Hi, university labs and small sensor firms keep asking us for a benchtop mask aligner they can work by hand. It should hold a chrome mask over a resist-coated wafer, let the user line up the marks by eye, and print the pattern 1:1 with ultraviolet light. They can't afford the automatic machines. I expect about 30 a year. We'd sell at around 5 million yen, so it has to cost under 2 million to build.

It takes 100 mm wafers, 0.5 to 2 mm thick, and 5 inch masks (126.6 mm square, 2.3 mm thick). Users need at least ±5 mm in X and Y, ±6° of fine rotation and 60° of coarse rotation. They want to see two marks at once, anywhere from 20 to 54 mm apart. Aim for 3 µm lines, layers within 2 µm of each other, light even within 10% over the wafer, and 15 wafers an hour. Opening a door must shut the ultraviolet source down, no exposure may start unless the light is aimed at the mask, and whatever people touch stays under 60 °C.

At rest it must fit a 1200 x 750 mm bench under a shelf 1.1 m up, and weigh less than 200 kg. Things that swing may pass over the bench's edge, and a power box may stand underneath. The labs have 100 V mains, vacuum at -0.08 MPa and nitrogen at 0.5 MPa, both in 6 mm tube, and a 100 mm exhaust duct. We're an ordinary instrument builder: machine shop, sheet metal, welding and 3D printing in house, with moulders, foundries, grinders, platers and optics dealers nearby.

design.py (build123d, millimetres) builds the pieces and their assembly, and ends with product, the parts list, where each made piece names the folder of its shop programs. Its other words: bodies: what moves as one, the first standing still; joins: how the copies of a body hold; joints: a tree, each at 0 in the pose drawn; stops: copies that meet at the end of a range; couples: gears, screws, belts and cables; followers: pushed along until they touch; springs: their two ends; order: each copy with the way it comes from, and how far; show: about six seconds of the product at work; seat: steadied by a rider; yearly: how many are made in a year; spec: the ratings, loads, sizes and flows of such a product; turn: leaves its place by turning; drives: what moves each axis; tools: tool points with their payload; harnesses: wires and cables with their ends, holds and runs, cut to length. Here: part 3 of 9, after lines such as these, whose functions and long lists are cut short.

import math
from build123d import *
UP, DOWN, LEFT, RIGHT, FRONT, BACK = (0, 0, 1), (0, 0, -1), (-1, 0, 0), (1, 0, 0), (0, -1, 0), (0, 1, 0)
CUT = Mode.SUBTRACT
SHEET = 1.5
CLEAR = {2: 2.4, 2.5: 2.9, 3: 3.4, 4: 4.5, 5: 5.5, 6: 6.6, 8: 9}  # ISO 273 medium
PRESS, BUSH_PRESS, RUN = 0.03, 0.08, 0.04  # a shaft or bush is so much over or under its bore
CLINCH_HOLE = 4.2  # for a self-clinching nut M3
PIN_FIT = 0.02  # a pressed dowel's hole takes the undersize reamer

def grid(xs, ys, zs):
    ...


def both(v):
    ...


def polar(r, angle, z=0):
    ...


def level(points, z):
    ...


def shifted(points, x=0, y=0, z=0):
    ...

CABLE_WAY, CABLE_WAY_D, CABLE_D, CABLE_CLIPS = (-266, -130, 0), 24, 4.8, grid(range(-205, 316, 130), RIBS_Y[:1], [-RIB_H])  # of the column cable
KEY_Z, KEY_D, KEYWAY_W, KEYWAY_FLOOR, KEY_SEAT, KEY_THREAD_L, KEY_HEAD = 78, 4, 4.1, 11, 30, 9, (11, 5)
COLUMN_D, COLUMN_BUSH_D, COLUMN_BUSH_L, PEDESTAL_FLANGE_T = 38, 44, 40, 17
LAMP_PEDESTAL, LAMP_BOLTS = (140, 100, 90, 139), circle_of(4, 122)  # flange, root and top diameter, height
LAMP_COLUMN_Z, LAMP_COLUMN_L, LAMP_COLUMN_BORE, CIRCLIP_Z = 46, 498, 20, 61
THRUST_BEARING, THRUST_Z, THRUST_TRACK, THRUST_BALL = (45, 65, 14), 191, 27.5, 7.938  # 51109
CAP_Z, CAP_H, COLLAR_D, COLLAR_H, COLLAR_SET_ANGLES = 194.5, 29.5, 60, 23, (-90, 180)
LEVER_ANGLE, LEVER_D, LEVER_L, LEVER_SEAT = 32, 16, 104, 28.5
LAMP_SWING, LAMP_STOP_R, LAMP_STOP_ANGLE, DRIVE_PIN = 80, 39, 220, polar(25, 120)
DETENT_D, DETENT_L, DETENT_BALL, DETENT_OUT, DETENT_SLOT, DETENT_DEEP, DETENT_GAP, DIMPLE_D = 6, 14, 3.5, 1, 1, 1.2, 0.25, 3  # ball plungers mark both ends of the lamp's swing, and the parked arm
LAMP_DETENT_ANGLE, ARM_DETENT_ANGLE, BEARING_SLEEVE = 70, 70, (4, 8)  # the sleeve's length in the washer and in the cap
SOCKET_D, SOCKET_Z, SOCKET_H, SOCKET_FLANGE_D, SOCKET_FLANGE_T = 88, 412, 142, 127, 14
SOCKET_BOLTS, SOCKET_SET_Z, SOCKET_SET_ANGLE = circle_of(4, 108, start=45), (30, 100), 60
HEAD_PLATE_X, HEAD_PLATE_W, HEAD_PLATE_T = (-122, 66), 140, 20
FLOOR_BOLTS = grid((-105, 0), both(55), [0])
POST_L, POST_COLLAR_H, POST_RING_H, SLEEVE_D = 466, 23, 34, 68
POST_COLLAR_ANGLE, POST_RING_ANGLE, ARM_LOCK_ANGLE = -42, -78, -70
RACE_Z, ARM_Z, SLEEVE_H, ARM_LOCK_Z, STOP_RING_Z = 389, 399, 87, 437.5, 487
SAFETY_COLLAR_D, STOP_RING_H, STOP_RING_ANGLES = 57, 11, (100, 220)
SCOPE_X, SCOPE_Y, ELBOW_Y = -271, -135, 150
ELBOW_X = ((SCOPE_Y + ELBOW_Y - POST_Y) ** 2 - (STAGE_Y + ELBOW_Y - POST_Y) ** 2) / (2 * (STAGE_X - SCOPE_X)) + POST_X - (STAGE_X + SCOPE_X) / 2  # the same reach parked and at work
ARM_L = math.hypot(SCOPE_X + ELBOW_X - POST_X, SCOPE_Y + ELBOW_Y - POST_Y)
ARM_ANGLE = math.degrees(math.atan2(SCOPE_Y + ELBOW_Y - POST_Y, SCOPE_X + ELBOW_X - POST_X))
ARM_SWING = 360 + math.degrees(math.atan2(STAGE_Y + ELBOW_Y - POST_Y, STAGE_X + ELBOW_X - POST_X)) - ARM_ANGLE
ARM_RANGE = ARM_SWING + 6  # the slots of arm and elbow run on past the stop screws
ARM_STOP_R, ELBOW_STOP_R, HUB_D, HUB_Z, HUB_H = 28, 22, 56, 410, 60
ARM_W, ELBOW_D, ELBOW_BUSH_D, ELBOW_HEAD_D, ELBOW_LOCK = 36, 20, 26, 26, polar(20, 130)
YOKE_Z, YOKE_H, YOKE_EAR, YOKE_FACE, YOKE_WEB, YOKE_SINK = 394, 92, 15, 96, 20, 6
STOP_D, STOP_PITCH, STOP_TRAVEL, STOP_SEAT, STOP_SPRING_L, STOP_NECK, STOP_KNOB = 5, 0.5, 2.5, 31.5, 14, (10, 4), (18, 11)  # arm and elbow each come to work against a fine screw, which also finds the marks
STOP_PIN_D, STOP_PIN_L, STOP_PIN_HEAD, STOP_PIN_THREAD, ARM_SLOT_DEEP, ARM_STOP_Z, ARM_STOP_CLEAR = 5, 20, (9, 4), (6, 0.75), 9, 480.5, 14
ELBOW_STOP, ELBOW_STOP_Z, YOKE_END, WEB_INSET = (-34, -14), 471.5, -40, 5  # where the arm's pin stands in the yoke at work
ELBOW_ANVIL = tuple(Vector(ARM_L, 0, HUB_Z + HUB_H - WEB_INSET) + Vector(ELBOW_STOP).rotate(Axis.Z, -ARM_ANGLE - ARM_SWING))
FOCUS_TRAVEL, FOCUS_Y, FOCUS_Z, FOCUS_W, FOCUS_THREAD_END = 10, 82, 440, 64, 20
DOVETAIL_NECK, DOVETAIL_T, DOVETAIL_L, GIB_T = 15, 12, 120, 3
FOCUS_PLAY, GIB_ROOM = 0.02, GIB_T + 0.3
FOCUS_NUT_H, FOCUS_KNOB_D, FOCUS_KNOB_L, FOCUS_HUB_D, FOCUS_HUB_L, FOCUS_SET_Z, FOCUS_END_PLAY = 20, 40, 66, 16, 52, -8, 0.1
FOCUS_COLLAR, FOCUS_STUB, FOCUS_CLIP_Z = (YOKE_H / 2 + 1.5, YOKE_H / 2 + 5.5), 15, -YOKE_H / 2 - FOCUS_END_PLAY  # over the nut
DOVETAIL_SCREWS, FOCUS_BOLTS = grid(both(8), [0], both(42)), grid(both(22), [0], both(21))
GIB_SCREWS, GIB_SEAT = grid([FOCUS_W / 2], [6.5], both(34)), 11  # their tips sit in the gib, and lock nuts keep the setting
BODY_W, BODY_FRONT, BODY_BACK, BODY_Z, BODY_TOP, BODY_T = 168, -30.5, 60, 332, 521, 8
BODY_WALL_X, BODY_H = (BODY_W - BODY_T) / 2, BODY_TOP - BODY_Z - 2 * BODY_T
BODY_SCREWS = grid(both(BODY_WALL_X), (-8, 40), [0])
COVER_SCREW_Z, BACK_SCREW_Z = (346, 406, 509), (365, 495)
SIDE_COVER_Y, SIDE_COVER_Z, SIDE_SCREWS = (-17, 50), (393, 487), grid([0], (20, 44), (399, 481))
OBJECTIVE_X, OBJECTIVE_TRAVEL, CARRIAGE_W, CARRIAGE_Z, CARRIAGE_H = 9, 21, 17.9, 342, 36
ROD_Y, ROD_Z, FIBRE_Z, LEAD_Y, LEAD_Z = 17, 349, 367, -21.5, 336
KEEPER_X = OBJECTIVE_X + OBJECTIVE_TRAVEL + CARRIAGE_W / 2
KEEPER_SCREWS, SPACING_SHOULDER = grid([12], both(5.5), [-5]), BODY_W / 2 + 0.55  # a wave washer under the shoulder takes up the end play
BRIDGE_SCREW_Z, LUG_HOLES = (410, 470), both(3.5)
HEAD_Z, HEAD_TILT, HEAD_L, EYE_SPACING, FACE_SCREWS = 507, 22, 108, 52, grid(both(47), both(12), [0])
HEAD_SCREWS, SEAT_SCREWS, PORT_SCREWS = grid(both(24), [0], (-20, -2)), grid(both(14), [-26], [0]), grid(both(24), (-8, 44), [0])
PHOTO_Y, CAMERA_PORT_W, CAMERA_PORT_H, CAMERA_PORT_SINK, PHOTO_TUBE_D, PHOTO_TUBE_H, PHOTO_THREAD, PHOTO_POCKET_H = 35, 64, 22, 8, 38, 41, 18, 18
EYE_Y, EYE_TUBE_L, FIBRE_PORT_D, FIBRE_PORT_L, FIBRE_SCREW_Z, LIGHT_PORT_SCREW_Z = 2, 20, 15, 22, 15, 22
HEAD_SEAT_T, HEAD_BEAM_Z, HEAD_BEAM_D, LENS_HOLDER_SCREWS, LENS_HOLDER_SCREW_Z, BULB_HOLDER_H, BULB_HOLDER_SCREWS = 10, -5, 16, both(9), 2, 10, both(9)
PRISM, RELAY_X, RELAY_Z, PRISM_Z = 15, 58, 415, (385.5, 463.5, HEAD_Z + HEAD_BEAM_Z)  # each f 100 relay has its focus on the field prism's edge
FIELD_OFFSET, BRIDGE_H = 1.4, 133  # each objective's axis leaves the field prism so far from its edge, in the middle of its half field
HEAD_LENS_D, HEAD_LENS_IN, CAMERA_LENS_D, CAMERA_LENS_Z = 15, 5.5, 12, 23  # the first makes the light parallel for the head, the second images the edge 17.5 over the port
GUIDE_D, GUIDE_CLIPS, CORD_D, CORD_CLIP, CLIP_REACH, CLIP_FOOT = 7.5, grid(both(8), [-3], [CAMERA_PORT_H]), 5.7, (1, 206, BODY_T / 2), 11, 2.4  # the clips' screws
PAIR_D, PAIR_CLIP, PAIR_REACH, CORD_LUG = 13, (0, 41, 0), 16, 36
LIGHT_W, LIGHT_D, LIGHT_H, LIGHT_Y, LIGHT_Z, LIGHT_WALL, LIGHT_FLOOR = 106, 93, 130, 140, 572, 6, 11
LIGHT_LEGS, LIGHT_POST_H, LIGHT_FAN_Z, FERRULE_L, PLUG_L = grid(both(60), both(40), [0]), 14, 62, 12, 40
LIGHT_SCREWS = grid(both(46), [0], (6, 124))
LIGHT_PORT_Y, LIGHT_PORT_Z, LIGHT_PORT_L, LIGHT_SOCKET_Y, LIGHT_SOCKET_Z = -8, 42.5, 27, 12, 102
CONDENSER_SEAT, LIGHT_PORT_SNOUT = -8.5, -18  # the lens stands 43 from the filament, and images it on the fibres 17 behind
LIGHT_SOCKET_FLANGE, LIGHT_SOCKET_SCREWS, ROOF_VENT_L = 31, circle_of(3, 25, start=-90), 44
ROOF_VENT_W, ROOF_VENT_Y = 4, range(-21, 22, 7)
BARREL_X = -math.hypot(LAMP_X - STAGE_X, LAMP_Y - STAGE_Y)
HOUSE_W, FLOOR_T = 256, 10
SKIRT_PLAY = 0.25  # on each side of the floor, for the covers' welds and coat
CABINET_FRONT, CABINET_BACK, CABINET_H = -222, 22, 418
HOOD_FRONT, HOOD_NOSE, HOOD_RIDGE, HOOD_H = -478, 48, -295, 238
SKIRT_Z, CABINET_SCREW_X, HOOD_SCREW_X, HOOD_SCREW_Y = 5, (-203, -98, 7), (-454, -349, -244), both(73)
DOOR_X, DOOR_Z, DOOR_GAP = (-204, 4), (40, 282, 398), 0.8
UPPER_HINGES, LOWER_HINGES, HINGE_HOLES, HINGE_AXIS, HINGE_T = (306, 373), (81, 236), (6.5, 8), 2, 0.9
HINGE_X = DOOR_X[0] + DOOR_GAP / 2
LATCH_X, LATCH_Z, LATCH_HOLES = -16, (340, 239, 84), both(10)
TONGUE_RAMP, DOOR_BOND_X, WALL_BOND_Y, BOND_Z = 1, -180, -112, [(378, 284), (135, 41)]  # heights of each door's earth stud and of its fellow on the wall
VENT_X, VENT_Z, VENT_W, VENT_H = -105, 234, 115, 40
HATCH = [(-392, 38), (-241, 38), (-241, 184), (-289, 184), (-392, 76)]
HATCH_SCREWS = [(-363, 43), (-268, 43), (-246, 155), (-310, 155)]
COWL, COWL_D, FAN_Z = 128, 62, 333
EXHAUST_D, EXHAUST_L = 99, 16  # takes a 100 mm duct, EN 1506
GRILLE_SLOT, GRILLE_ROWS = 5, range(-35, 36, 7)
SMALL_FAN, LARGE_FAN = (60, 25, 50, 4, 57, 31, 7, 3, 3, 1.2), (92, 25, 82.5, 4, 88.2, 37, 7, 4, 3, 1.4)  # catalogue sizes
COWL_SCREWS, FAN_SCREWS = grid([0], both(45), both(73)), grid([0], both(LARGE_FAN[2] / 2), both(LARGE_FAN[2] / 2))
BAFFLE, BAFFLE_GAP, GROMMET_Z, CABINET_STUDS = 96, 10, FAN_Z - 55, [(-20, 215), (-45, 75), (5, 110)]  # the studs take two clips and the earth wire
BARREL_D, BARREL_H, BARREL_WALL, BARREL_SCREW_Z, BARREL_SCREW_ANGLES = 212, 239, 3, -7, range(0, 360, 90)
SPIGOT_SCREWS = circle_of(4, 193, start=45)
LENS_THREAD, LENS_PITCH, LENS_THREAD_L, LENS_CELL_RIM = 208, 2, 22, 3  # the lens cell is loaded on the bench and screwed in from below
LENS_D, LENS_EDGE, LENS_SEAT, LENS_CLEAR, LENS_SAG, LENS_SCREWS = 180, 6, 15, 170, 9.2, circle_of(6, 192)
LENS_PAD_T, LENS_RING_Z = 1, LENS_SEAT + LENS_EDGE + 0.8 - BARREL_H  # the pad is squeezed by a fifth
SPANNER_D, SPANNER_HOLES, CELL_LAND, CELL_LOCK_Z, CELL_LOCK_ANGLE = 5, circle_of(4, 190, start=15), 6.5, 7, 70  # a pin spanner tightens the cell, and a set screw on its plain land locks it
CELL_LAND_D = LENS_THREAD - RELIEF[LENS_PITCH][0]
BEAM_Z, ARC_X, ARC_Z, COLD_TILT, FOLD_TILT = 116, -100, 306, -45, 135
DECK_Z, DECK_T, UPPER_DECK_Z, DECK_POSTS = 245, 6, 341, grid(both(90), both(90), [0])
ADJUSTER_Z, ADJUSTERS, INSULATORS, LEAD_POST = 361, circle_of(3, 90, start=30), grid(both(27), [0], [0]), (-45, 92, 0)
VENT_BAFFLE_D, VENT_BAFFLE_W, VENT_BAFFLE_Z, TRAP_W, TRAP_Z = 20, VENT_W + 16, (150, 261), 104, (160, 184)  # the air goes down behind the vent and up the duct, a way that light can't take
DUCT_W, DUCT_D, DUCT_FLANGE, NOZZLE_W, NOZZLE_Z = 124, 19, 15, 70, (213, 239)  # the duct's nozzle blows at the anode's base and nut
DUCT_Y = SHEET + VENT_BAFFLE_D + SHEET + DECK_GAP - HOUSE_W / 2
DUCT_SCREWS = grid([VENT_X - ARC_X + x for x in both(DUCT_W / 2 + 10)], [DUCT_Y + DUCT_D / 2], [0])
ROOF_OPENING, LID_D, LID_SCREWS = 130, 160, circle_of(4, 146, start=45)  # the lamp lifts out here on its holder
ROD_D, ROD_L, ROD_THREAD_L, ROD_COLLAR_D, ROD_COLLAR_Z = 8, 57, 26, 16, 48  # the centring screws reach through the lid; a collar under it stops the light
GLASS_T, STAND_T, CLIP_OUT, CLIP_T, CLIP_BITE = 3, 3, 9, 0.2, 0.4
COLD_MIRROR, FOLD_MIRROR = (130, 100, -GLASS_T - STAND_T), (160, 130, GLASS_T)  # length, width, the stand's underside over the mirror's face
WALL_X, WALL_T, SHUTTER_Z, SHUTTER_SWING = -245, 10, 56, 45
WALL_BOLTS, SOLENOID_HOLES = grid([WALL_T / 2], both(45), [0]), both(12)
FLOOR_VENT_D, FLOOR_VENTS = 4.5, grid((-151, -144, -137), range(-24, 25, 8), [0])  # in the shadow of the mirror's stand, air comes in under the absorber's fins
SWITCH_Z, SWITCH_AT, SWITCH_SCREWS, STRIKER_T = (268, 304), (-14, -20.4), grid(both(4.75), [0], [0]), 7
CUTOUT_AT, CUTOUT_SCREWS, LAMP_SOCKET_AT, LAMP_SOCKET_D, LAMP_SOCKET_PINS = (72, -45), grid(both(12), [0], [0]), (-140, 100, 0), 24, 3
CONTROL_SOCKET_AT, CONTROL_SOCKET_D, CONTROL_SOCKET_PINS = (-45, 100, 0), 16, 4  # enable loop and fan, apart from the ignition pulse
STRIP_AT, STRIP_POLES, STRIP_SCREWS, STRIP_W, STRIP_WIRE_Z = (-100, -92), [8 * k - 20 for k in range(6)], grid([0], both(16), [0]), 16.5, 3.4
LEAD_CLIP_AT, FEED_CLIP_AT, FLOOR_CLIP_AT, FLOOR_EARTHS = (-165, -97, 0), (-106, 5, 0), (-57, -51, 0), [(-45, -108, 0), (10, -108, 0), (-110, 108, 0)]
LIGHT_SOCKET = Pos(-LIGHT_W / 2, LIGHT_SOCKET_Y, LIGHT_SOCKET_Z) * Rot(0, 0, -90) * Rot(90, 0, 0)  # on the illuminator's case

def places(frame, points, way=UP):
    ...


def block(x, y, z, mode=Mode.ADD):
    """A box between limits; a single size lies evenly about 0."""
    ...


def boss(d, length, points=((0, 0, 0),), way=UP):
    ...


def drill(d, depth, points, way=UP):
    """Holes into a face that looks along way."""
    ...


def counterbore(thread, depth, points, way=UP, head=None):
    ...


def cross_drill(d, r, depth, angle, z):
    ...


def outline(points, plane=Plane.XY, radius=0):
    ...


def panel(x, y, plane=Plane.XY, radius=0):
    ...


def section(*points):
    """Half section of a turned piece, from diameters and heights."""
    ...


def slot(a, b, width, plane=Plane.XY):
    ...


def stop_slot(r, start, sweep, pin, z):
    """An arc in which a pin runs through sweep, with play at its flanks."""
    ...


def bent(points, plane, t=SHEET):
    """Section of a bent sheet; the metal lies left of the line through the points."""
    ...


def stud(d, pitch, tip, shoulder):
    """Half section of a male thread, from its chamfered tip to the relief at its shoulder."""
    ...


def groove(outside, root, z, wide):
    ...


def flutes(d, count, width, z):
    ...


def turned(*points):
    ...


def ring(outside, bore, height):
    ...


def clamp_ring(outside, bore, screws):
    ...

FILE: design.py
def make_bearing_cap():
    bore, outside, height = THRUST_BEARING
    d, roof = LAMP_PEDESTAL[2], THRUST_Z + height - CAP_Z
    with BuildPart() as cap:
        revolve(section((COLUMN_D, roof + BEARING_SLEEVE[1]), (bore, roof + BEARING_SLEEVE[1]), (bore, roof), (outside + 2, roof), (outside + 2, 0), (d, 0), (d, CAP_H), (COLUMN_D, CAP_H)), Axis.Z)
        fillet(cap.edges().filter_by(GeomType.CIRCLE).group_by(Axis.Z)[-1].sort_by(SortBy.RADIUS)[-1], 4)
        drill(6 - PIN_FIT, 11, [polar(LAMP_STOP_R, LAMP_STOP_ANGLE)], DOWN)
        for size, depth in ((CLEAR[DETENT_D], CAP_H - DETENT_L), (DETENT_D, CAP_H)):  # the ball plunger is set from above, behind the column
            drill(size, depth, [polar(LAMP_STOP_R, LAMP_DETENT_ANGLE, CAP_H)])
        drill(5 - PIN_FIT, 8.5, level([DRIVE_PIN], CAP_H))
    return cap.part


def make_bearing_sleeve():
    pilot, seat, step, length = THRUST_BEARING[0] - RUN, THRUST_BEARING[0] + BUSH_PRESS, BEARING_SLEEVE[0], sum(BEARING_SLEEVE)
    return turned((COLUMN_D + 0.5, 0), (pilot - 0.5, 0), (pilot, 0.7), (pilot, step), (seat, step + 1), (seat, length - 1), (seat - 0.8, length), (COLUMN_D + 0.5, length))


def collar(d, height, screw, angles):
    with BuildPart() as band:
        revolve(section((COLUMN_D, 0), (d - 2, 0), (d, 1), (d, height - 1), (d - 2, height), (COLUMN_D, height)), Axis.Z)
        for angle in angles:
            cross_drill(screw, d / 2, d / 2, angle, height / 2)
    return band.part


def make_lever_collar():
    with BuildPart() as band:
        add(collar(COLLAR_D, COLLAR_H, 8, COLLAR_SET_ANGLES))
        cross_drill(10, COLLAR_D / 2, COLLAR_D / 2, LEVER_ANGLE, COLLAR_H / 2)
        cross_drill(LEVER_D + 1, COLLAR_D / 2, COLLAR_D / 2 - LEVER_SEAT, LEVER_ANGLE, COLLAR_H / 2)
        drill(5.1, 9, [DRIVE_PIN], DOWN)
    return band.part


def make_swing_lever():
    return turned((0, -8), *stud(10, 1, -8, 0), (LEVER_D, 0), (LEVER_D, LEVER_L), *stud(8, 1.25, LEVER_L + 14, LEVER_L)[::-1], (0, LEVER_L + 14))


def make_column_socket():
    under, seat = SOCKET_H - SOCKET_FLANGE_T, LAMP_COLUMN_Z + LAMP_COLUMN_L - SOCKET_Z
    with BuildPart() as socket:
        revolve(section((COLUMN_D + 2, 0), (SOCKET_D - 3, 0), (SOCKET_D, 1.5), (SOCKET_D, under), (SOCKET_FLANGE_D - 2, under), (SOCKET_FLANGE_D, under + 1), (SOCKET_FLANGE_D, SOCKET_H),
                        (CABLE_WAY_D, SOCKET_H), (CABLE_WAY_D, seat), (COLUMN_D, seat), (COLUMN_D, 1)), Axis.Z)
        drill(8, SOCKET_FLANGE_T, level(SOCKET_BOLTS, SOCKET_H))
        for z in SOCKET_SET_Z:
            cross_drill(8, SOCKET_D / 2, SOCKET_D / 2, SOCKET_SET_ANGLE, z)
    return socket.part


def make_head_plate():
    with BuildPart() as plate:
        extrude(outline([(HEAD_PLATE_X[0], 0), (HEAD_PLATE_X[1], 0), (HEAD_PLATE_X[1], HEAD_PLATE_T), (HEAD_PLATE_X[0] - 12, HEAD_PLATE_T)], Plane.XZ), HEAD_PLATE_W / 2, both=True)
        counterbore(8, HEAD_PLATE_T, level(SOCKET_BOLTS, HEAD_PLATE_T))
        drill(8, HEAD_PLATE_T, level(FLOOR_BOLTS, HEAD_PLATE_T))
        drill(CABLE_WAY_D, HEAD_PLATE_T, [(0, 0, HEAD_PLATE_T)])
    return plate.part


def make_safety_collar():
    return collar(SAFETY_COLLAR_D, POST_COLLAR_H, 8, [POST_COLLAR_ANGLE])


def make_thrust_collar():
    return collar(SLEEVE_D, POST_RING_H, 8, [POST_RING_ANGLE])


def make_thrust_race():
    h = ARM_Z - RACE_Z
    return turned((COLUMN_BUSH_D, 0), (SLEEVE_D - 1, 0), (SLEEVE_D, 0.5), (SLEEVE_D, h - 0.5), (SLEEVE_D - 1, h), (COLUMN_BUSH_D, h))


def make_stop_ring():
    with BuildPart() as band:
        add(collar(SLEEVE_D, STOP_RING_H, 6, STOP_RING_ANGLES))
        drill(STOP_PIN_D - PIN_FIT, STOP_RING_H, [polar(ARM_STOP_R, ARM_SWING, STOP_RING_H)])
    return band.part


def make_scope_arm():
    hub, r = HUB_Z - ARM_Z, SLEEVE_D / 2
    with BuildPart() as arm:
        with BuildSketch(Plane.XY.offset(hub + WEB_INSET)) as web:
            Rectangle(ARM_L, ARM_W, align=(Align.MIN, Align.CENTER))
            Rectangle(r, r, align=(Align.MIN, Align.MAX))
            Circle(r)
            with Locations((ARM_L, 0)):
                Circle(HUB_D / 2)
            fillet(web.vertices().filter_by(lambda corner: abs(abs(corner.Y) - ARM_W / 2) < 1), 11)
        extrude(amount=HUB_H - 2 * WEB_INSET)
        boss(SLEEVE_D, SLEEVE_H)
        block((0, r), (-r, 0), (hub + WEB_INSET, SLEEVE_H))  # takes the stop screw
        fillet(arm.edges().filter_by(Axis.Z).sort_by_distance((r, -r, SLEEVE_H / 2))[0], 2)
        boss(HUB_D, HUB_H, [(ARM_L, 0, hub)])
        drill(COLUMN_BUSH_D, SLEEVE_H, [(0, 0, SLEEVE_H)])
        drill(ELBOW_BUSH_D, HUB_H, [(ARM_L, 0, hub + HUB_H)])
        cross_drill(8, r, 16, ARM_LOCK_ANGLE - ARM_ANGLE, ARM_LOCK_Z - ARM_Z)
        cross_drill(6, r, 16, ARM_DETENT_ANGLE - ARM_ANGLE, ARM_LOCK_Z - ARM_Z)
        extrude(stop_slot(ARM_STOP_R, ARM_SWING - ARM_RANGE, ARM_RANGE, STOP_PIN_D, SLEEVE_H), -ARM_SLOT_DEEP, mode=CUT)
        extrude(Pos(ARM_L, 0) * stop_slot(ELBOW_STOP_R, 90 - ARM_ANGLE - ARM_RANGE, ARM_RANGE, STOP_PIN_D, hub + HUB_H), -5, mode=CUT)
        for d, depth in ((CLEAR[STOP_D], ARM_STOP_CLEAR), (STOP_D, STOP_SEAT)):
            drill(d, depth, [(ARM_STOP_R, -r, ARM_STOP_Z - ARM_Z)], FRONT)
        drill(STOP_PIN_D - PIN_FIT, STOP_PIN_L / 2 + 2, shifted([ELBOW_ANVIL], z=-ARM_Z))
    return arm.part


def make_stop_screw():
    """The origin lies in its tip. A spring under the knob takes up the thread's play, and keeps the setting."""
    (neck, rise), (knob, high), shoulder = STOP_NECK, STOP_KNOB, STOP_SEAT + STOP_SPRING_L
    with BuildPart() as screw:
        revolve(section((0, 0), (STOP_D - 1.6, 0), (STOP_D - 1, 0.3), (STOP_D - 1, 4), (STOP_D, 4.5), (STOP_D, shoulder), (neck, shoulder), (neck, shoulder + rise), (knob, shoulder + rise),
                        (knob, shoulder + high - 1), (knob - 2, shoulder + high), (0, shoulder + high)), Axis.Z)
        flutes(knob, 16, 2, (shoulder + rise, shoulder + high))
    return screw.part


def make_yoke():
    """The origin lies on the elbow's axis."""
    face, middle = YOKE_FACE - ELBOW_Y, -ELBOW_X
    with BuildPart() as yoke:
        block((YOKE_END, middle + FOCUS_W / 2), (face, face + YOKE_WEB), (0, YOKE_H))
        for z in (0, YOKE_H - YOKE_EAR):
            block(HUB_D, (face, 0), (z, z + YOKE_EAR))
            boss(HUB_D, YOKE_EAR, [(0, 0, z)])
        drill(ELBOW_D, YOKE_H, [(0, 0, YOKE_H)])
        for d, depth in ((6, KEY_THREAD_L), (STOP_PIN_D, YOKE_EAR)):
            drill(d, depth, [(0, ELBOW_STOP_R, YOKE_H)])
        for d, depth in ((8, ELBOW_STOP[1] - STOP_PIN_D / 2 - STOP_SEAT - face), (STOP_D, YOKE_WEB)):  # the stop screw and its spring
            drill(d, depth, [(ELBOW_STOP[0], face, ELBOW_STOP_Z - YOKE_Z)], FRONT)
        cross_drill(6, HUB_D / 2, 20, 90, YOKE_EAR / 2)
        drill(8, YOKE_EAR, [ELBOW_LOCK], DOWN)  # the lock knob draws the yoke down onto its thrust washer
        counterbore(5, YOKE_WEB, shifted(FOCUS_BOLTS, middle, face + YOKE_WEB, FOCUS_Z - YOKE_Z), BACK, head=YOKE_SINK)
    return yoke.part


def make_elbow_pin():
    d = ELBOW_D - RUN
    return turned((0, 0), (d - 2, 0), (d, 1.5), *groove(d, d - 0.6, YOKE_H - 1, 2)[:3], (ELBOW_HEAD_D, YOKE_H), (ELBOW_HEAD_D, YOKE_H + 3), (0, YOKE_H + 3))


def make_elbow_stop_pin():
    """The origin lies under its head. It is screwed in and out through a hole in the microscope's roof."""
    d, (head, high) = STOP_PIN_D - PIN_FIT, STOP_PIN_HEAD
    with BuildPart() as pin:
        revolve(section((0, -STOP_PIN_L), (d - 0.6, -STOP_PIN_L), (d, 0.3 - STOP_PIN_L), (d, 2 - KEY_THREAD_L), (6, 2.5 - KEY_THREAD_L), *stud(*STOP_PIN_THREAD, 2 - KEY_THREAD_L, 0)[2:], (head, 0), (head, high), (0, high)), Axis.Z)
        block(2, head, (high - 1.5, high), CUT)
    return pin.part


# Focus slide; the origin lies in the microscope's back face, at the height of the nut
def flank(y, out=0):
    return DOVETAIL_NECK + (y + 2 * out) * math.tan(math.radians(30))


def make_focus_block():
    depth, screw, floor = YOKE_FACE - BODY_BACK, FOCUS_Y - BODY_BACK, DOVETAIL_T + FOCUS_PLAY
    with BuildPart() as slide:
        block(FOCUS_W, (1, depth), YOKE_H)
        extrude(outline([(-flank(0, FOCUS_PLAY), 0), (flank(0, GIB_ROOM), 0), (flank(floor, GIB_ROOM), floor), (-flank(floor, FOCUS_PLAY), floor)]), YOKE_H / 2, both=True, mode=CUT)
        extrude(panel(24, FOCUS_NUT_H + 2 * FOCUS_TRAVEL, Plane.XZ, 3.5), -depth, mode=CUT)  # its ends stop the nut
        drill(10, 30, [(0, screw, YOKE_H / 2)])
        drill(6, 30, [(0, screw, -YOKE_H / 2)], DOWN)
        drill(4, GIB_SEAT + 2, GIB_SCREWS, RIGHT)
        drill(5, 15, shifted(FOCUS_BOLTS, y=depth), BACK)
    return slide.part


def make_dovetail():
    with BuildPart() as bar:
        extrude(outline([(-flank(0), 0), (flank(0), 0), (flank(DOVETAIL_T), DOVETAIL_T), (-flank(DOVETAIL_T), DOVETAIL_T)]), DOVETAIL_L / 2, both=True)
        block(2 * flank(DOVETAIL_T - 1), (0, DOVETAIL_T), DOVETAIL_L, Mode.INTERSECT)
        drill(5, DOVETAIL_T, DOVETAIL_SCREWS, FRONT)
        drill(8, DOVETAIL_T, [(0, 0, 0)], FRONT)
    return bar.part


def make_gib():
    with BuildPart() as gib:
        extrude(outline([(flank(1, FOCUS_PLAY), 1), (flank(1, GIB_T), 1), (flank(DOVETAIL_T, GIB_T), DOVETAIL_T), (flank(DOVETAIL_T, FOCUS_PLAY), DOVETAIL_T)]), YOKE_H / 2, both=True)
        drill(4.2, GIB_SEAT, GIB_SCREWS, RIGHT)
    return gib.part


def make_focus_nut():
    with BuildPart() as nut:
        block(16, (DOVETAIL_T, 30), FOCUS_NUT_H)
        boss(8 + PRESS, 8, [(0, DOVETAIL_T, 0)], FRONT)
        drill(8, FOCUS_NUT_H, [(0, FOCUS_Y - BODY_BACK, FOCUS_NUT_H / 2)])
    return nut.part

def make_focus_screw():
    (under, over), d, foot = FOCUS_COLLAR, 6 - RUN, FOCUS_CLIP_Z - 4
    return turned((0, foot), (5, foot), (d, foot + 0.5), *groove(d, 4, FOCUS_CLIP_Z - 0.4, 0.8), (d, -19.5), (8, -18.5), (8, FOCUS_THREAD_END), (6.4, FOCUS_THREAD_END), (6.4, FOCUS_THREAD_END + 2),
                  (10 - RUN, FOCUS_THREAD_END + 2), (10 - RUN, under), (15, under), (15, over), (d, over), (d, over + FOCUS_STUB - 0.5), (5, over + FOCUS_STUB), (0, over + FOCUS_STUB))


def make_focus_knob():
    with BuildPart() as knob:
        boss(FOCUS_KNOB_D, FOCUS_KNOB_L - FOCUS_HUB_L, [(0, 0, -FOCUS_KNOB_L)])
        chamfer(knob.edges().filter_by(GeomType.CIRCLE), 1)
        flutes(FOCUS_KNOB_D, 18, 4, (-FOCUS_KNOB_L, -FOCUS_HUB_L))
        boss(FOCUS_HUB_D, FOCUS_HUB_L, way=DOWN)
        drill(6, FOCUS_STUB + 2, [(0, 0, 0)])
        cross_drill(4, FOCUS_HUB_D / 2, FOCUS_HUB_D / 2, 0, FOCUS_SET_Z)
    return knob.part


# Microscope body
def make_scope_floor():
    with BuildPart() as plate:
        block(BODY_W, (BODY_FRONT - SHEET, BODY_BACK), (0, BODY_T))
        extrude(panel(2 * KEEPER_X + 12, (LEAD_Y - 5.5, 9), radius=3), BODY_T, mode=CUT)
        drill(4.1, BODY_W, [(BODY_W / 2, LEAD_Y, LEAD_Z - BODY_Z)], RIGHT)
        counterbore(3, BODY_T, BODY_SCREWS, DOWN)
        drill(2.5, BODY_T, [(side * (KEEPER_X + x), LEAD_Y + y, 0) for x, y, _ in KEEPER_SCREWS for side in both(1)], DOWN)
    return plate.part


def scope_side(side):
    foot, out, way = BODY_Z + BODY_T, side * BODY_T / 2, (side, 0, 0)
    with BuildPart() as plate:
        block(BODY_T, (BODY_FRONT, BODY_BACK - BODY_T), (0, BODY_H))
        for end, z in ((UP, BODY_H), (DOWN, 0)):
            drill(3, 10, [(0, y, z) for x, y, _ in BODY_SCREWS if x > 0], end)
        drill(3, 8, grid([0], [BODY_FRONT], [z - foot for z in COVER_SCREW_Z]), FRONT)
        drill(3, 10, grid([0], [BODY_BACK - BODY_T], [z - foot for z in BACK_SCREW_Z]), BACK)
        drill(6, 4, grid([-out], both(ROD_Y), [ROD_Z - foot]), (-side, 0, 0))
        counterbore(3, BODY_T, grid([out], [(PRISM + BODY_T) / 2], [z - foot for z in BRIDGE_SCREW_Z]), way)
        drill(3, BODY_T, shifted(SIDE_SCREWS, out, 0, -foot), way)
        extrude(panel((-12, 5), (SIDE_COVER_Z[0] + 8 - foot, SIDE_COVER_Z[1] - 8 - foot), Plane.YZ, 4), BODY_T, both=True, mode=CUT)  # for cleaning the prisms
    return plate.part


def make_scope_left_side():
    return scope_side(-1)


def make_scope_right_side():
    return scope_side(1)


def make_scope_back():
    foot = BODY_Z + BODY_T
    with BuildPart() as plate:
        block(BODY_W, (-BODY_T, 0), (0, BODY_H))
        counterbore(3, BODY_T, grid(both(BODY_WALL_X), [0], [z - foot for z in BACK_SCREW_Z]), BACK)
        drill(CLEAR[5], BODY_T, shifted(DOVETAIL_SCREWS, z=FOCUS_Z - foot), BACK)
    return plate.part


def make_scope_roof():
    with BuildPart() as plate:
        block(BODY_W, (BODY_FRONT, BODY_BACK), (0, BODY_T))
        extrude(panel(138, (0, LIGHT_Y + 50), radius=8), BODY_T)  # shelf for the illuminator
        extrude(Pos(*CORD_CLIP[:2]) * panel(CORD_LUG, (-CORD_LUG, 0), radius=3), BODY_T)  # lug for the cable clip
        drill(4, 9, [CORD_CLIP], BACK)
        counterbore(3, BODY_T, level(BODY_SCREWS + SEAT_SCREWS, BODY_T))
        drill(3, BODY_T, level(PORT_SCREWS, BODY_T))
        drill(20, BODY_T, [(0, 0, BODY_T)])
        drill(FOCUS_HUB_D + 2, BODY_T, [(0, FOCUS_Y, BODY_T)])
        drill(ELBOW_HEAD_D + 2, BODY_T, [(ELBOW_X, ELBOW_Y, BODY_T)])  # the elbow pin passes
        drill(STOP_PIN_HEAD[0] + 2, BODY_T, [(ELBOW_X, ELBOW_Y + ELBOW_STOP_R, BODY_T)])  # the elbow's stop pin and its screwdriver pass
        drill(5, BODY_T, shifted(LIGHT_LEGS, 0, LIGHT_Y, BODY_T))
    return plate.part


def make_scope_front_cover():
    foot = BODY_Z + BODY_T
    with BuildPart() as cover:
        extrude(panel(BODY_W, (0.3, BODY_TOP - foot), radius=1), SHEET)
        extrude(panel(67, (HEAD_Z - 29.5 - foot, BODY_TOP), radius=6), SHEET, mode=CUT)
        reach = OBJECTIVE_X + OBJECTIVE_TRAVEL
        extrude(slot((-reach, FIBRE_Z - foot), (reach, FIBRE_Z - foot), 19), SHEET, mode=CUT)
        drill(CLEAR[3], SHEET, grid(both(BODY_WALL_X), [z - foot for z in COVER_SCREW_Z], [SHEET]))
        drill(CLEAR[4], SHEET, [(-RELAY_X, RELAY_Z - foot, SHEET)])
    return cover.part


def make_side_cover():
    with BuildPart() as cover:
        extrude(panel(SIDE_COVER_Y, (0, SIDE_COVER_Z[1] - SIDE_COVER_Z[0]), Plane.YZ, 2), SHEET / 2, both=True)
        drill(CLEAR[3], SHEET, shifted(SIDE_SCREWS, SHEET / 2, 0, -SIDE_COVER_Z[0]), RIGHT)
    return cover.part


def make_objective_carriage():
    port = FIBRE_Z - CARRIAGE_Z
    with BuildPart() as carriage:
        block(CARRIAGE_W, 52, (0, CARRIAGE_H))
        block(CARRIAGE_W, (LEAD_Y - 4.5, LEAD_Y + 4.5), (BODY_Z + 0.3 - CARRIAGE_Z, 0))
        drill(6, CARRIAGE_W, grid([CARRIAGE_W / 2], both(ROD_Y), [ROD_Z - CARRIAGE_Z]), RIGHT)
        drill(4, CARRIAGE_W, [(CARRIAGE_W / 2, LEAD_Y, LEAD_Z - CARRIAGE_Z)], RIGHT)
        drill(8, CARRIAGE_H, [(0, 0, CARRIAGE_H)])
        drill(14.5, CARRIAGE_H - port + 5, [(0, 0, CARRIAGE_H)])
        drill(12, 8, [(0, 0, 0)], DOWN)
        drill(5, 26, [(0, -26, port)], FRONT)
        drill(10, 10, [(0, -26, port)], FRONT)
    return carriage.part


def make_spacing_screw():
    end = SPACING_SHOULDER
    with BuildPart() as screw:
        revolve(section((0, 1), (3, 1), (4, 1.5), *groove(4, 2.8, KEEPER_X + 1.5, 3.1), (4, end), (6, end), (6, end + 5.5), (9, end + 5.5), (9, end + 14.5), (8, end + 15.5), (0, end + 15.5)), Axis.Z)
        flutes(9, 12, 2, (end + 5.5, end + 15.5))
    return screw.part


def make_screw_keeper():
    with BuildPart() as keeper:
        block((-3, 18), 17, (-5, 0))
        block((0, 3), 10, (0, 7))
        extrude(slot((0, LEAD_Z - BODY_Z), (0, 10), 3, Plane.YZ), 3, mode=CUT)
        drill(CLEAR[2.5], 5, KEEPER_SCREWS, DOWN)
    return keeper.part


def make_fibre_port():
    with BuildPart() as port:
        revolve(section((5, -7), *stud(10, 1, -7, 0), (FIBRE_PORT_D, 0), (FIBRE_PORT_D, FIBRE_PORT_L - 1), (FIBRE_PORT_D - 2, FIBRE_PORT_L), (8, FIBRE_PORT_L), (8, 1), (5, 1)), Axis.Z)
        cross_drill(3, FIBRE_PORT_D / 2, FIBRE_PORT_D / 2, 90, FIBRE_SCREW_Z)
    return port.part


def make_prism_bridge():
    foot = CARRIAGE_Z + CARRIAGE_H
    with BuildPart() as bridge:
        block(BODY_W - 2 * BODY_T, (0, BODY_T), (0, BRIDGE_H))
        extrude(panel(2 * KEEPER_X + 8, (-10, PRISM + 4), Plane.XZ, 3.5), -BODY_T, mode=CUT)
        for side in both(1):
            drill(3, 10, grid([side * (BODY_W / 2 - BODY_T)], [BODY_T / 2], [z - foot for z in BRIDGE_SCREW_Z]), (side, 0, 0))
            drill(CLEAR[3], BODY_T, grid([side * RELAY_X + x for x in LENS_HOLDER_SCREWS], [BODY_T], [RELAY_Z + LENS_HOLDER_SCREW_Z - foot]), BACK)
        drill(CLEAR[3], BODY_T, grid([(PRISM + BODY_T) / 2], [BODY_T], [PRISM_Z[2] + z - foot for z in LUG_HOLES]), BACK)
    return bridge.part


def make_prism_lug():
    with BuildPart() as lug:
        block(BODY_T, PRISM, PRISM)
        drill(3, 10, grid([0], [PRISM / 2], LUG_HOLES), BACK)
    return lug.part


def make_relay_lens_holder():
    with BuildPart() as holder:
        block(26, (BODY_FRONT, PRISM / 2), 14)
        drill(10, 14, [(0, 0, 7)])
        drill(12.1, 7, [(0, 0, 7)])
        drill(3, 8, grid(LENS_HOLDER_SCREWS, [PRISM / 2], [LENS_HOLDER_SCREW_Z]), BACK)
        drill(4, 10, [(0, BODY_FRONT, 0)], FRONT)
    return holder.part


def make_head_seat():
    top = BODY_TOP - BODY_T - HEAD_Z
    with BuildPart() as seat:
        block(65, (0, HEAD_SEAT_T), (-28.5, top))
        fillet(seat.edges().filter_by(Axis.Y).group_by(Axis.Z)[0], 6)
        drill(HEAD_LENS_D - 2, HEAD_SEAT_T, [(0, 0, HEAD_BEAM_Z)], FRONT)
        drill(HEAD_LENS_D + 0.1, HEAD_LENS_IN, [(0, 0, HEAD_BEAM_Z)], FRONT)
        drill(CLEAR[4], HEAD_SEAT_T, HEAD_SCREWS, FRONT)
        drill(3, 10, shifted(SEAT_SCREWS, 0, SHEET - BODY_FRONT, top))
    return seat.part


def make_camera_port():
    with BuildPart() as port:
        extrude(panel(CAMERA_PORT_W, (BODY_FRONT + 10, BODY_BACK - 2), radius=6), CAMERA_PORT_H)
        fillet(port.edges().group_by(Axis.Z)[-1], 3)
        boss(PHOTO_TUBE_D, PHOTO_TUBE_H, [(0, PHOTO_Y, 0)])
        extrude(panel(24, (-12, PHOTO_Y + 12), radius=4), PHOTO_POCKET_H, mode=CUT)  # holds the rhomboid prism
        for d, depth in ((PHOTO_THREAD, 13), (CAMERA_LENS_D + 0.1, PHOTO_TUBE_H - CAMERA_LENS_Z), (CAMERA_LENS_D - 2, PHOTO_TUBE_H)):
            drill(d, depth, [(0, PHOTO_Y, PHOTO_TUBE_H)])
        counterbore(3, CAMERA_PORT_H, level(PORT_SCREWS, CAMERA_PORT_H), head=CAMERA_PORT_SINK)
        drill(4, 5, GUIDE_CLIPS)
    return port.part


def make_camera_port_cap():
    return turned((0, -8), *stud(PHOTO_THREAD, 1, -8, 0), (22, 0), (22, 6), (PHOTO_TUBE_D, 6), (PHOTO_TUBE_D, 19), (PHOTO_TUBE_D - 2, 20), (26, 20), (26, 19), (0, 19))


# Illuminator
def socket_holes(seat, wall, way):
    drill(16.2, wall, [seat.position], way)
    drill(2.5, wall, [screw.position for screw in places(seat, LIGHT_SOCKET_SCREWS)], way)


def make_illuminator_case():
    with BuildPart() as case:
        block(LIGHT_W, LIGHT_D, (0, LIGHT_H))
        for side in both(1):
            block(133, (side * (LIGHT_D / 2 - 13), side * LIGHT_D / 2), (0, 6))
            drill(3, 9, shifted(LIGHT_SCREWS, y=side * LIGHT_D / 2), (0, side, 0))
            drill(20, LIGHT_WALL, [(side * LIGHT_W / 2, LIGHT_PORT_Y, LIGHT_PORT_Z)], (side, 0, 0))
        extrude(panel(LIGHT_W - 2 * LIGHT_WALL, (LIGHT_FLOOR, LIGHT_H - LIGHT_FLOOR), Plane.XZ, 9), LIGHT_D, both=True, mode=CUT)
        drill(CLEAR[5], 6, level(LIGHT_LEGS, 6))
        drill(4, LIGHT_FLOOR, [PAIR_CLIP], DOWN)
        socket_holes(LIGHT_SOCKET, LIGHT_WALL, LEFT)
        for y in ROOF_VENT_Y:
            extrude(slot(*grid(both((ROOF_VENT_L - ROOF_VENT_W) / 2), [y], [0]), ROOF_VENT_W, Plane.XY.offset(LIGHT_H)), -LIGHT_FLOOR, mode=CUT)
        drill(3, LIGHT_FLOOR, grid([0], [LIGHT_PORT_Y + y for y in BULB_HOLDER_SCREWS], [LIGHT_FLOOR]))
    return case.part


def illuminator_cover():
    with BuildPart() as cover:
        extrude(panel(LIGHT_W, (0, LIGHT_H), radius=1), SHEET)
        drill(CLEAR[3], SHEET, [(x, z, SHEET) for x, _, z in LIGHT_SCREWS])
    return cover.part


def make_illuminator_front():
    with BuildPart() as cover:
        add(illuminator_cover())
        with BuildSketch():
            with Locations((0, 33)), GridLocations(32.6, 4.8, 2, 8):
                SlotOverall(28, 2.2)
        extrude(amount=SHEET, mode=CUT)
    return cover.part


def make_illuminator_back():
    with BuildPart() as cover:
        add(illuminator_cover())
        with BuildSketch():
            with Locations((0, LIGHT_FAN_Z)):
                with GridLocations(1, 5, 1, 9):
                    SlotOverall(44, 3)
                with GridLocations(50, 50, 2, 2):
                    Circle(CLEAR[4] / 2)
        extrude(amount=SHEET, mode=CUT)
    return cover.part


def make_light_port():
    thread = [(d / 2, z) for d, z in stud(20, 1, -LIGHT_WALL, 0)]
    with BuildPart() as port:
        with BuildSketch(Plane.XZ):
            with BuildLine():
                Polyline((9.5, 17), (9.5, LIGHT_PORT_L), (4, LIGHT_PORT_L), (4, 6), (6.5, 6), (6.5, CONDENSER_SEAT), (7.55, CONDENSER_SEAT), (7.55, LIGHT_PORT_SNOUT), (thread[0][0], LIGHT_PORT_SNOUT), *thread, (18, 0), (18, 2))
                RadiusArc((18, 2), (9.5, 17), 18)
            make_face()
        revolve(axis=Axis.Z)
        cross_drill(3, 10, 10, 90, LIGHT_PORT_SCREW_Z)
    return port.part


def make_illuminator_post():
    return turned((0, -7), *stud(5, 0.8, -7, 0), (14, 0), (14, LIGHT_POST_H), (5, LIGHT_POST_H), (5, 76.5), (4, 77), (0, 77))


# Lamp house covers
def make_house_floor():
    wall = HOUSE_W / 2 - SHEET - SKIRT_PLAY
    with BuildPart() as floor:
        extrude(panel((HOOD_FRONT + SHEET, CABINET_BACK - SHEET), 2 * wall, radius=3), FLOOR_T)
        drill(120, FLOOR_T, [(BARREL_X, 0, FLOOR_T)])
        drill(CABLE_WAY_D, FLOOR_T, [(0, 0, FLOOR_T)])
        drill(LAMP_SOCKET_D, FLOOR_T, [LAMP_SOCKET_AT], DOWN)
        drill(CONTROL_SOCKET_D, FLOOR_T, [CONTROL_SOCKET_AT], DOWN)
        drill(FLOOR_VENT_D, FLOOR_T, FLOOR_VENTS, DOWN)
        drill(CLEAR[8], FLOOR_T, level(FLOOR_BOLTS, FLOOR_T))
        counterbore(5, FLOOR_T, shifted(SPIGOT_SCREWS, BARREL_X, 0, FLOOR_T))
        counterbore(5, FLOOR_T, shifted(WALL_BOLTS, WALL_X), DOWN)
        drill(6, FLOOR_T, shifted(DECK_POSTS, ARC_X, 0, FLOOR_T))
        drill(2.5, 8, shifted(STRIP_SCREWS, *STRIP_AT, FLOOR_T))
        drill(4, FLOOR_T, [LEAD_CLIP_AT, FEED_CLIP_AT, FLOOR_CLIP_AT, *FLOOR_EARTHS], DOWN)
        drill(4, FLOOR_T, shifted(stand_bolts(COLD_MIRROR), ARC_X, 0, FLOOR_T) + shifted(stand_bolts(FOLD_MIRROR), BARREL_X, 0, FLOOR_T))
        for side in both(1):
            drill(5, 12, grid(CABINET_SCREW_X + HOOD_SCREW_X, [side * wall], [SKIRT_Z]), (0, side, 0))
        drill(5, 12, grid([HOOD_FRONT + SHEET], HOOD_SCREW_Y, [SKIRT_Z]), LEFT)
    return floor.part


def make_cabinet_front():
    half = HOUSE_W / 2
    with BuildPart() as wall:
        extrude(bent([(CABINET_FRONT, half - SHEET), (CABINET_FRONT, -half), (CABINET_BACK, -half)], Plane.XY), CABINET_H - SHEET)
        block((CABINET_FRONT, CABINET_FRONT + 4), HOUSE_W, (0, FLOOR_T), CUT)
        block(DOOR_X, (-half, 0), (DOOR_Z[0], DOOR_Z[2]), CUT)
        drill(70, SHEET, [(CABINET_FRONT, 0, BEAM_Z)], LEFT)  # the beam passes
        block((CABINET_FRONT, CABINET_FRONT + SHEET), (LEAD_CLIP_AT[1] - 2 * CLIP_REACH, LEAD_CLIP_AT[1]), (0, FLOOR_T + 12), CUT)  # the shutter's leads pass
        drill(CLEAR[5], SHEET, grid(CABINET_SCREW_X, [-half], [SKIRT_Z]), FRONT)
        drill(2.5, SHEET, [(x, -half, z) for x, z, _ in hinge_holes(-1, UPPER_HINGES + LOWER_HINGES)], FRONT)
    return wall.part


def grille(d, plane):
    with BuildSketch(plane) as slots:
        for row in GRILLE_ROWS:
            with Locations((0, row)):
                SlotOverall(round(math.sqrt(d ** 2 - 4 * row ** 2)), GRILLE_SLOT)
    return slots.sketch


def make_cabinet_back():
    half = HOUSE_W / 2
    with BuildPart() as wall:
        extrude(bent([(CABINET_BACK, SHEET - half), (CABINET_BACK, half), (CABINET_FRONT, half)], Plane.XY), CABINET_H - SHEET)
        drill(CLEAR[5], SHEET, grid(CABINET_SCREW_X, [half], [SKIRT_Z]), BACK)
        extrude(Pos(CABINET_BACK, 0, FAN_Z) * grille(LARGE_FAN[4], Plane.YZ), -SHEET, mode=CUT)  # finger guard of the fan
        drill(CLEAR[4], SHEET, shifted(FAN_SCREWS, CABINET_BACK, 0, FAN_Z), RIGHT)
        drill(CLINCH_HOLE, SHEET, shifted(COWL_SCREWS, CABINET_BACK, 0, FAN_Z), RIGHT)
        drill(8, SHEET, [(CABINET_BACK, 0, GROMMET_Z)], RIGHT)
    return wall.part


def make_fan_baffle():
    with BuildPart() as baffle:  # keeps the arc's light and fingers from the fan
        extrude(panel(BAFFLE, BAFFLE, Plane.YZ, 5), -SHEET)
        drill(CLEAR[4], SHEET, FAN_SCREWS, RIGHT)
    return baffle.part


def make_cabinet_roof():
    with BuildPart() as roof:
        extrude(panel((CABINET_FRONT, CABINET_BACK), HOUSE_W, radius=2), SHEET)
        drill(ROOF_OPENING, SHEET, [(ARC_X, 0, SHEET)])
        drill(CLINCH_HOLE, SHEET, shifted(LID_SCREWS, ARC_X, 0, SHEET))
    return roof.part


def make_roof_lid():
    with BuildPart() as lid:
        boss(LID_D, SHEET)
        drill(CLEAR[3], SHEET, LID_SCREWS, DOWN)
        drill(ROD_D + 2, SHEET, ADJUSTERS, DOWN)
    return lid.part


def make_door_jamb():
    with BuildPart() as jamb:  # laps the door gaps against stray light
        extrude(panel((DOOR_X[0] - 3, DOOR_X[1] + 8), (DOOR_Z[0] - 8, DOOR_Z[2] + 8), radius=2), -SHEET)
        for low, high in zip(DOOR_Z, DOOR_Z[1:]):
            extrude(panel((DOOR_X[0] + 4, DOOR_X[1] - 4), (low + 7, high - 7), radius=3), -SHEET, mode=CUT)
        drill(10, SHEET, hinge_holes(-1, UPPER_HINGES + LOWER_HINGES))  # room for a socket on the hinges' nuts
    return jamb.part


def hinge_holes(side, heights, z=0):
    return grid([HINGE_X + side * HINGE_HOLES[0]], [h + y for h in heights for y in both(HINGE_HOLES[1])], [z])


def latch_holes(heights, z=0):
    return grid([LATCH_X], [h + y for h in heights for y in LATCH_HOLES], [z])


def door(low, high, hinges, latches):
    with BuildPart() as leaf:
        extrude(panel((DOOR_X[0] + DOOR_GAP, DOOR_X[1] - DOOR_GAP), (low, high), radius=1), -SHEET)
        drill(2.5, SHEET, hinge_holes(1, hinges) + latch_holes(latches))
        drill(10.2, SHEET, grid([LATCH_X], latches, [0]))
    return leaf.part


def make_upper_door():
    return door(DOOR_Z[1] + DOOR_GAP / 2, DOOR_Z[2] - DOOR_GAP, UPPER_HINGES, LATCH_Z[:1])


def make_lower_door():
    with BuildPart() as leaf:
        add(door(DOOR_Z[0] + DOOR_GAP, DOOR_Z[1] - DOOR_GAP / 2, LOWER_HINGES, LATCH_Z[1:]))
        extrude(Pos(VENT_X, VENT_Z) * panel(VENT_W, VENT_H, radius=1), -SHEET, mode=CUT)
    return leaf.part


def make_vent_mesh():
    diamond = outline([(3.1, 0), (0, 1.95), (-3.1, 0), (0, -1.95)]).wire()
    openings = [place * diamond for place in (*GridLocations(8, 5, 15, 8), *GridLocations(8, 5, 14, 9))]
    with BuildPart() as mesh:
        extrude(Face(panel(VENT_W + 12, VENT_H + 12).wire(), openings), -0.5)
    return mesh.part


def make_vent_baffle():
    half, (low, high) = VENT_BAFFLE_W / 2, VENT_BAFFLE_Z
    with BuildPart() as baffle:
        extrude(bent([(half + 12, 0), (half, 0), (half, -VENT_BAFFLE_D), (-half, -VENT_BAFFLE_D), (-half, 0), (-half - 12, 0)], Plane.XZ), high - low, dir=BACK)
        extrude(Pos(0, -low, -VENT_BAFFLE_D) * panel(TRAP_W, TRAP_Z, radius=3), -SHEET, mode=CUT)
    return baffle.part


def make_baffle_lid():
    with BuildPart() as lid:  # shuts an end of the baffle
        extrude(panel(VENT_BAFFLE_W + 2 * SHEET, (-VENT_BAFFLE_D - SHEET, 0), Plane.XZ, 1), -SHEET)
    return lid.part


def make_air_duct():
    """Hangs under the reflector deck; the shut door's baffle is its fourth wall."""
    half, floor = DUCT_W / 2, VENT_BAFFLE_Z[0] - DECK_Z
    with BuildPart() as duct:
        extrude(Pos(VENT_X - ARC_X, DUCT_Y) * bent([(half + DUCT_FLANGE, 0), (half, 0), (half, floor), (-half, floor), (-half, 0), (-half - DUCT_FLANGE, 0)], Plane.XZ), DUCT_D, dir=BACK)
        drill(CLEAR[3], SHEET, DUCT_SCREWS)
    return duct.part


def make_duct_face():
    with BuildPart() as face:
        extrude(Pos(VENT_X - ARC_X, 0) * panel(DUCT_W + 2 * SHEET, (VENT_BAFFLE_Z[0] - SHEET, DECK_Z), Plane.XZ, 2 * SHEET), -SHEET)
        extrude(panel(NOZZLE_W, NOZZLE_Z, Plane.XZ, 3), -SHEET, mode=CUT)
    return face.part


def make_door_striker():
    with BuildPart() as pad:
        boss(10, STRIKER_T, way=DOWN)
    return pad.part


def make_latch_tongue():
    with BuildPart() as tongue:
        extrude(slot((0, 0), (18, 0), 10), -2)
        chamfer(tongue.edges().group_by(Axis.Z)[-1], TONGUE_RAMP)  # rides up behind the jamb and draws the door shut
        block(4.2, 4.2, (-2, 0), CUT)
    return tongue.part


HOOD_LINE = [(CABINET_FRONT, HOOD_H), (HOOD_RIDGE, HOOD_H), (HOOD_FRONT, HOOD_NOSE), (HOOD_FRONT, 0)]


def make_hood_skin():
    with BuildPart() as skin:
        extrude(bent(HOOD_LINE, Plane.XZ), HOUSE_W / 2 - SHEET, both=True)
        drill(CLEAR[5], SHEET, grid([HOOD_FRONT], HOOD_SCREW_Y, [SKIRT_Z]), LEFT)
    return skin.part


def hood_side(heel):
    with BuildPart() as side:
        extrude(outline(HOOD_LINE + heel), -SHEET)
        drill(CLEAR[5], SHEET, grid(HOOD_SCREW_X, [SKIRT_Z], [0]))
    return side.part


def make_hood_far_side():
    return hood_side([(CABINET_FRONT, 0)])


def make_hood_near_side():
    with BuildPart() as side:
        add(hood_side([(CABINET_FRONT + 3.5, 0), (CABINET_FRONT + 3.5, FLOOR_T - 0.5), (CABINET_FRONT, FLOOR_T - 0.5)]))
        with BuildSketch() as window:
            add(outline(HATCH))
            offset(amount=-11, kind=Kind.INTERSECTION)
            fillet(window.vertices(), 4)
        extrude(amount=-SHEET, mode=CUT)
        drill(CLINCH_HOLE, SHEET, level(HATCH_SCREWS, 0))
    return side.part


def make_hood_hatch():
    with BuildPart() as hatch:
        extrude(outline(HATCH, radius=1), 1)
        drill(CLEAR[3], 1, level(HATCH_SCREWS, 1))
    return hatch.part


def make_fan_cowl():
    half, deep = COWL / 2 - SHEET, COWL_D - SHEET
    with BuildPart() as cowl:
        extrude(bent([(-half - 17, 0), (-half, 0), (-half, deep), (half, deep), (half, 0), (half + 17, 0)], Plane.XZ), half, both=True)
        extrude(grille(EXHAUST_D - 6 * SHEET, Plane.XY.offset(deep)), SHEET, mode=CUT)
        drill(CLEAR[3], SHEET, [(z, y, SHEET) for _, y, z in COWL_SCREWS])
    return cowl.part


def make_cowl_side():
    with BuildPart() as side:
        extrude(panel(COWL, (0, COWL_D), Plane.XZ), SHEET / 2, both=True)
        fillet(side.edges().filter_by(Axis.Y).group_by(Axis.Z)[-1], 2 * SHEET)
    return side.part


def make_exhaust_collar():
    return ring(EXHAUST_D, EXHAUST_D - 2 * SHEET, EXHAUST_L)


def make_barrel():
    inside, end = BARREL_D - 2 * BARREL_WALL, LENS_CELL_RIM - BARREL_H
    with BuildPart() as barrel:
        revolve(section((LENS_THREAD, end), (BARREL_D, end), (BARREL_D, 0), (inside, 0), (inside, end + LENS_THREAD_L), (LENS_THREAD, end + LENS_THREAD_L)), Axis.Z)
        for angle in BARREL_SCREW_ANGLES:
            cross_drill(CLEAR[4], BARREL_D / 2, 2 * BARREL_WALL, angle, BARREL_SCREW_Z)
        cross_drill(3, BARREL_D / 2, 2 * BARREL_WALL, CELL_LOCK_ANGLE, CELL_LOCK_Z - BARREL_H)
    return barrel.part


def make_lens_cell():
    top, seat, land = LENS_RING_Z + BARREL_H, LENS_D + 0.3, groove(LENS_THREAD, CELL_LAND_D, LENS_CELL_RIM + CELL_LAND / 2, CELL_LAND)
    with BuildPart() as cell:
        revolve(section((LENS_CLEAR, 0), (BARREL_D - 3, 0), (BARREL_D, 1.5), (BARREL_D, LENS_CELL_RIM), *land[1:], *stud(LENS_THREAD, LENS_PITCH, top, LENS_CELL_RIM)[1::-1],
                        (seat + 2, top), (seat, top - 2), (seat, LENS_SEAT), (LENS_CLEAR, LENS_SEAT)), Axis.Z)
        drill(3, 10, level(LENS_SCREWS, top))
        drill(SPANNER_D, 7, SPANNER_HOLES, DOWN)
    return cell.part


def make_barrel_spigot():
    d = BARREL_D - 2 * BARREL_WALL - 0.1
    with BuildPart() as spigot:
        revolve(section((LENS_CLEAR, -18), (d - 2, -18), (d, -17), (d, 0), (LENS_CLEAR, 0)), Axis.Z)
        drill(5, 18, SPIGOT_SCREWS)
        for angle in BARREL_SCREW_ANGLES:
            cross_drill(4, d / 2, 15, angle, BARREL_SCREW_Z)
    return spigot.part


def make_lens_pad():
    return ring(LENS_D, LENS_CLEAR + 2, LENS_PAD_T)


def make_lens_ring():
    return clamp_ring(BARREL_D - 2 * BARREL_WALL - 1, LENS_CLEAR + 2, LENS_SCREWS)


# Lamp house optics
def stand_point(mirror, along):
    """A point on the underside of a mirror stand's slope."""
    return ((along - mirror[2]) / math.sqrt(2), BEAM_Z - FLOOR_T + (along + mirror[2]) / math.sqrt(2))


def stand_bolts(mirror):
    return grid([stand_point(mirror, -mirror[0] / 2 - 18)[0] - 18], both(mirror[1] / 2 - 10), [0])


def mirror_clips(mirror):
    return [Rot(0, 0, 90 * k) * Pos(-mirror[k % 2] / 2 - CLIP_OUT, 0, -GLASS_T) for k in range(4)]
